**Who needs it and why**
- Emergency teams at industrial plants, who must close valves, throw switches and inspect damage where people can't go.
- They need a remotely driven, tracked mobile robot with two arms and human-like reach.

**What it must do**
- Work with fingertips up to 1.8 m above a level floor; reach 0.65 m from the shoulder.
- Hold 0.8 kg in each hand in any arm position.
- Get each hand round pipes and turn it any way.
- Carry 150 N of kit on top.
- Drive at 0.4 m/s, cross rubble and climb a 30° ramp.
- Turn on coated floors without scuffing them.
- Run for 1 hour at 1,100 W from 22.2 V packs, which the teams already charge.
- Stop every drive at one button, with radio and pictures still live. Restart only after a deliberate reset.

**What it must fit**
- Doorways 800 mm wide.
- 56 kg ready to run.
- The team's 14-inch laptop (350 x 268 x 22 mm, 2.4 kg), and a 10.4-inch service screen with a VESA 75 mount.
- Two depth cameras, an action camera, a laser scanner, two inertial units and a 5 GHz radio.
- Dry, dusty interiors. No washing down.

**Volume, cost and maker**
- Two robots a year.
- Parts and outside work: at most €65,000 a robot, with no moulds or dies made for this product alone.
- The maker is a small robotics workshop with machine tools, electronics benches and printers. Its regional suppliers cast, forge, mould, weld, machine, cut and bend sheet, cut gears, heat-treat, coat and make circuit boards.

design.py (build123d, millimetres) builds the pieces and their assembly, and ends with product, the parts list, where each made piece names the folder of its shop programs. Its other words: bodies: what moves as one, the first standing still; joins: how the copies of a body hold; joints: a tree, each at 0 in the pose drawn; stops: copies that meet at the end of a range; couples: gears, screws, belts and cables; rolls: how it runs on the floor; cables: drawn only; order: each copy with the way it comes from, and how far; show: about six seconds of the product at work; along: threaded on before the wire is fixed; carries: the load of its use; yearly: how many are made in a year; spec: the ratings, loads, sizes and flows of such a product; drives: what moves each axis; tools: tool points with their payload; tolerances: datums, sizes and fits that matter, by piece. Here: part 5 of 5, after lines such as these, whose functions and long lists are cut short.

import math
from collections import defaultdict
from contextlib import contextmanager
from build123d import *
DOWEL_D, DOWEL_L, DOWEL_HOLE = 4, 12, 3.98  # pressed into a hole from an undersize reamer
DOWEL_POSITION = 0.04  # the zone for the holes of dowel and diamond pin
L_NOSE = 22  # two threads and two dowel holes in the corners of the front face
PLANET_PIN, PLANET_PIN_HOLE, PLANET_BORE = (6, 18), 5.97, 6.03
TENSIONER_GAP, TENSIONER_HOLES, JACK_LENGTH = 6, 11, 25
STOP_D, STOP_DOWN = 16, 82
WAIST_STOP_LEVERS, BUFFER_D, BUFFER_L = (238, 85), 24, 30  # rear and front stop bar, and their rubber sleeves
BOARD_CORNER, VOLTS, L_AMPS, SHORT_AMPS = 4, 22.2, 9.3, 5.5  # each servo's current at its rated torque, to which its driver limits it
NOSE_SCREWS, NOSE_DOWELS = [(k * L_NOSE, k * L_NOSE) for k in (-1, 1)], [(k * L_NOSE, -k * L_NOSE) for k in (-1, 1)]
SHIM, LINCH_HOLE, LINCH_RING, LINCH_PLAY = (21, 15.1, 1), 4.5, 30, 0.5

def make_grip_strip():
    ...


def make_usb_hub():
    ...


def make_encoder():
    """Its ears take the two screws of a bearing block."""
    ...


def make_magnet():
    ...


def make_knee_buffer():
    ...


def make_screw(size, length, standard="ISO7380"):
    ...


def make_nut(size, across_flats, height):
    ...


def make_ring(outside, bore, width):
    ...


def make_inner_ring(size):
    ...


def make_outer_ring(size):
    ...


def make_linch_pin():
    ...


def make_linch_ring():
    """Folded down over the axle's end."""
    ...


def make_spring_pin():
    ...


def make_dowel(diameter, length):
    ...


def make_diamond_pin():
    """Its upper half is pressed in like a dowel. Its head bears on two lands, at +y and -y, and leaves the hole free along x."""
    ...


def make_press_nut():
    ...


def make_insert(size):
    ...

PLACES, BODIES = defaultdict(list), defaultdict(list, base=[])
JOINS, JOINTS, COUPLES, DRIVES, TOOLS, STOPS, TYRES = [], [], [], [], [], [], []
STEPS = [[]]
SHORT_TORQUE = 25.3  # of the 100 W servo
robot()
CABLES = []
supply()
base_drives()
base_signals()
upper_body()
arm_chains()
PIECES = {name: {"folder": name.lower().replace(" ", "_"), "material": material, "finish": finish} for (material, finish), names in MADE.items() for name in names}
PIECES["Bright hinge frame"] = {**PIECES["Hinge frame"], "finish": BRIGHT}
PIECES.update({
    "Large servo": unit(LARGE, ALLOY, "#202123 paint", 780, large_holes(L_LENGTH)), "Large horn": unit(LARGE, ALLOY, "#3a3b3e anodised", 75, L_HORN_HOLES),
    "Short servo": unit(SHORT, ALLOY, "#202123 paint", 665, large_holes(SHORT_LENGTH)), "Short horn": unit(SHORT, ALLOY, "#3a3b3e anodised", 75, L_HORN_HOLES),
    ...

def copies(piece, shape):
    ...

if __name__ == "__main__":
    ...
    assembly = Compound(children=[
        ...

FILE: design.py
        *copies("USB hub", make_usb_hub()),  # USB hub
        *copies("Joint encoder", make_encoder()),  # Joint encoder
        *copies("Magnet", make_magnet()),  # Magnet
        *copies("Buffer sleeve", make_ring(BUFFER_D, STOP_D, BUFFER_L)),  # Buffer sleeve
        *copies("Knee buffer", make_knee_buffer()),  # Knee buffer
        *copies("Grip strip", make_grip_strip()),  # Grip strip
        *copies("Spring pin", make_spring_pin()),  # Spring pin
        *copies("Dowel 4x12", make_dowel(DOWEL_D, DOWEL_L)),  # Dowel 4x12
        *copies("Diamond pin 4x12", make_diamond_pin()),  # Diamond pin 4x12
        *copies("Dowel 6x18", make_dowel(*PLANET_PIN)),  # Dowel 6x18
        *copies("Large washer", make_ring(18, 6.4, 1.6)),  # Large washer
        *copies("Shim washer", make_ring(*SHIM)),  # Shim washer
        *copies("Linch pin", make_linch_pin()),  # Linch pin
        *copies("Linch ring", make_linch_ring()),  # Linch ring
        *copies("Nut M2.5", make_nut(2.5, 5, 2)),  # Nut M2.5
        *copies("Nut M4", make_nut(4, 7, 3.2)),  # Nut M4
        *copies("Press nut M4", make_press_nut()),  # Press nut M4
        *copies("Insert M3x4", make_insert(3)),  # Insert M3x4
        *copies("Insert M2.5x4", make_insert(2.5)),  # Insert M2.5x4
        *copies("Cap screw M4x70", make_screw(4, 70, "ISO4762")),  # Cap screw M4x70
        *copies("Cap screw M4x25", make_screw(4, 25, "ISO4762")),  # Cap screw M4x25
        *copies("Jack screw M5x25", make_screw(5, JACK_LENGTH, "ISO4762")),  # Jack screw M5x25
        *copies("Countersunk screw M4x12", make_screw(4, 12, "ISO10642")),  # Countersunk screw M4x12
        *copies("Bearing 6902 inner", make_inner_ring(6902)),  # Bearing 6902 inner
        *copies("Bearing 6902 outer", make_outer_ring(6902)),  # Bearing 6902 outer
        *copies("Bearing 6802 inner", make_inner_ring(6802)),  # Bearing 6802 inner
        *copies("Bearing 6802 outer", make_outer_ring(6802)),  # Bearing 6802 outer
        *copies("Bearing 6002 inner", make_inner_ring(6002)),  # Bearing 6002 inner
        *copies("Bearing 6002 outer", make_outer_ring(6002)),  # Bearing 6002 outer
        *copies("Bearing 6202 inner", make_inner_ring(6202)),  # Bearing 6202 inner
        *copies("Bearing 6202 outer", make_outer_ring(6202)),  # Bearing 6202 outer
        *copies("Bearing 6805 inner", make_inner_ring(6805)),  # Bearing 6805 inner
        *copies("Bearing 6805 outer", make_outer_ring(6805)),  # Bearing 6805 outer
        *copies("Bearing 6800 inner", make_inner_ring(6800)),  # Bearing 6800 inner
        *copies("Bearing 6800 outer", make_outer_ring(6800)),  # Bearing 6800 outer
        *copies("Screw M5x12", make_screw(5, 12)),  # Screw M5x12
        *copies("Screw M4x12", make_screw(4, 12)),  # Screw M4x12
        *copies("Screw M4x25", make_screw(4, 25)),  # Screw M4x25
        *copies("Screw M4x20", make_screw(4, 20)),  # Screw M4x20
        *copies("Screw M5x16", make_screw(5, 16)),  # Screw M5x16
        *copies("Screw M4x16", make_screw(4, 16)),  # Screw M4x16
        *copies("Screw M4x10", make_screw(4, 10)),  # Screw M4x10
        *copies("Screw M8x12", make_screw(8, 12)),  # Screw M8x12
        *copies("Screw M6x12", make_screw(6, 12)),  # Screw M6x12
        *copies("Screw M4x8", make_screw(4, 8)),  # Screw M4x8
        *copies("Screw M3x8", make_screw(3, 8)),  # Screw M3x8
        *copies("Screw M2.5x6", make_screw(2.5, 6)),  # Screw M2.5x6
        *copies("Screw M3x12", make_screw(3, 12)),  # Screw M3x12
        *copies("Screw M2.5x20", make_screw(2.5, 20)),  # Screw M2.5x20
        *copies("Screw M2.5x10", make_screw(2.5, 10)),  # Screw M2.5x10
    ])

ARMS = ("left", "right")
NOSE_TOLERANCES = {"general": "ISO 2768-mK",  # datums: the face on the servo, the dowel's hole, the diamond pin's hole; both holes are reamed in one set-up
                   "datums": [[L_NOSE, DOWEL_D - L_NOSE, 0], *[[*p, DOWEL_L / 4] for p in NOSE_DOWELS]],
                   "features": [{"at": [*p, DOWEL_L / 4], "size": "H7", "position": DOWEL_POSITION} for p in NOSE_DOWELS]}


def both(**moves):
    """The same move for the joints of both arms."""
    return {f"{side} {joint.replace('_', ' ')}": angle for joint, angle in moves.items() for side in ARMS}


product = {
    "name": "Tracked two-arm telepresence robot",
    "yearly": 2,
    "pieces": PIECES,
    "bodies": BODIES,
    "joins": JOINS,
    "joints": JOINTS,
    "stops": STOPS,
    "couples": COUPLES,
    "drives": DRIVES,
    "tools": TOOLS,
    "carries": [{"on": ["Left deck-1", "Right deck-1"], "newtons": 150}],
    "rolls": {"along": [0, -1, 0], "wheels": TYRES},
    "tolerances": {"Pinion block": NOSE_TOLERANCES, "Ring gear": NOSE_TOLERANCES},
    "cables": CABLES,
    "order": STEPS[0],
    "show": [
        {"move": {"left track": 180, "right track": 180}, "seconds": 0.8},
        {"move": {"roll": 300, "head pan": 35, "camera tilt": 15, "scanner tilt": -12}, "seconds": 1},
        {"move": {"lower waist": -12, "upper waist": 35, "head pan": 0, "head tilt": 25, "left twist": 90, "right twist": -90, "left forearm roll": -90, "right forearm roll": 90,
                  **both(shoulder_pitch=105, elbow=-35, first_finger=-14, second_finger=-14)}, "seconds": 1.3},
        {"move": {"left shoulder roll": 6, "right shoulder roll": -4, **both(wrist_pitch=20, first_finger=30, second_finger=30)}, "seconds": 0.6},
        {"move": {"upper waist": 0, "head tilt": 0, "head roll": 12, "left shoulder roll": -20, "right shoulder roll": 20, **both(shoulder_pitch=140, elbow=-85, wrist_roll=90)}, "seconds": 1.3},
        {"move": {"roll": 0, "lower waist": 0, "head roll": 0, "camera tilt": 0, "scanner tilt": 0,
                  **both(shoulder_pitch=0, shoulder_roll=0, twist=0, elbow=0, forearm_roll=0, wrist_pitch=0, wrist_roll=0, first_finger=0, second_finger=0)}, "seconds": 1.3},
    ],
    "spec": {"grams": 56000, "volts": VOLTS, "watts": 1100, "run_hours": 1,
             "loads": [{"joint": "upper waist sun", "newton_metres": SHORT_TORQUE}]},
}
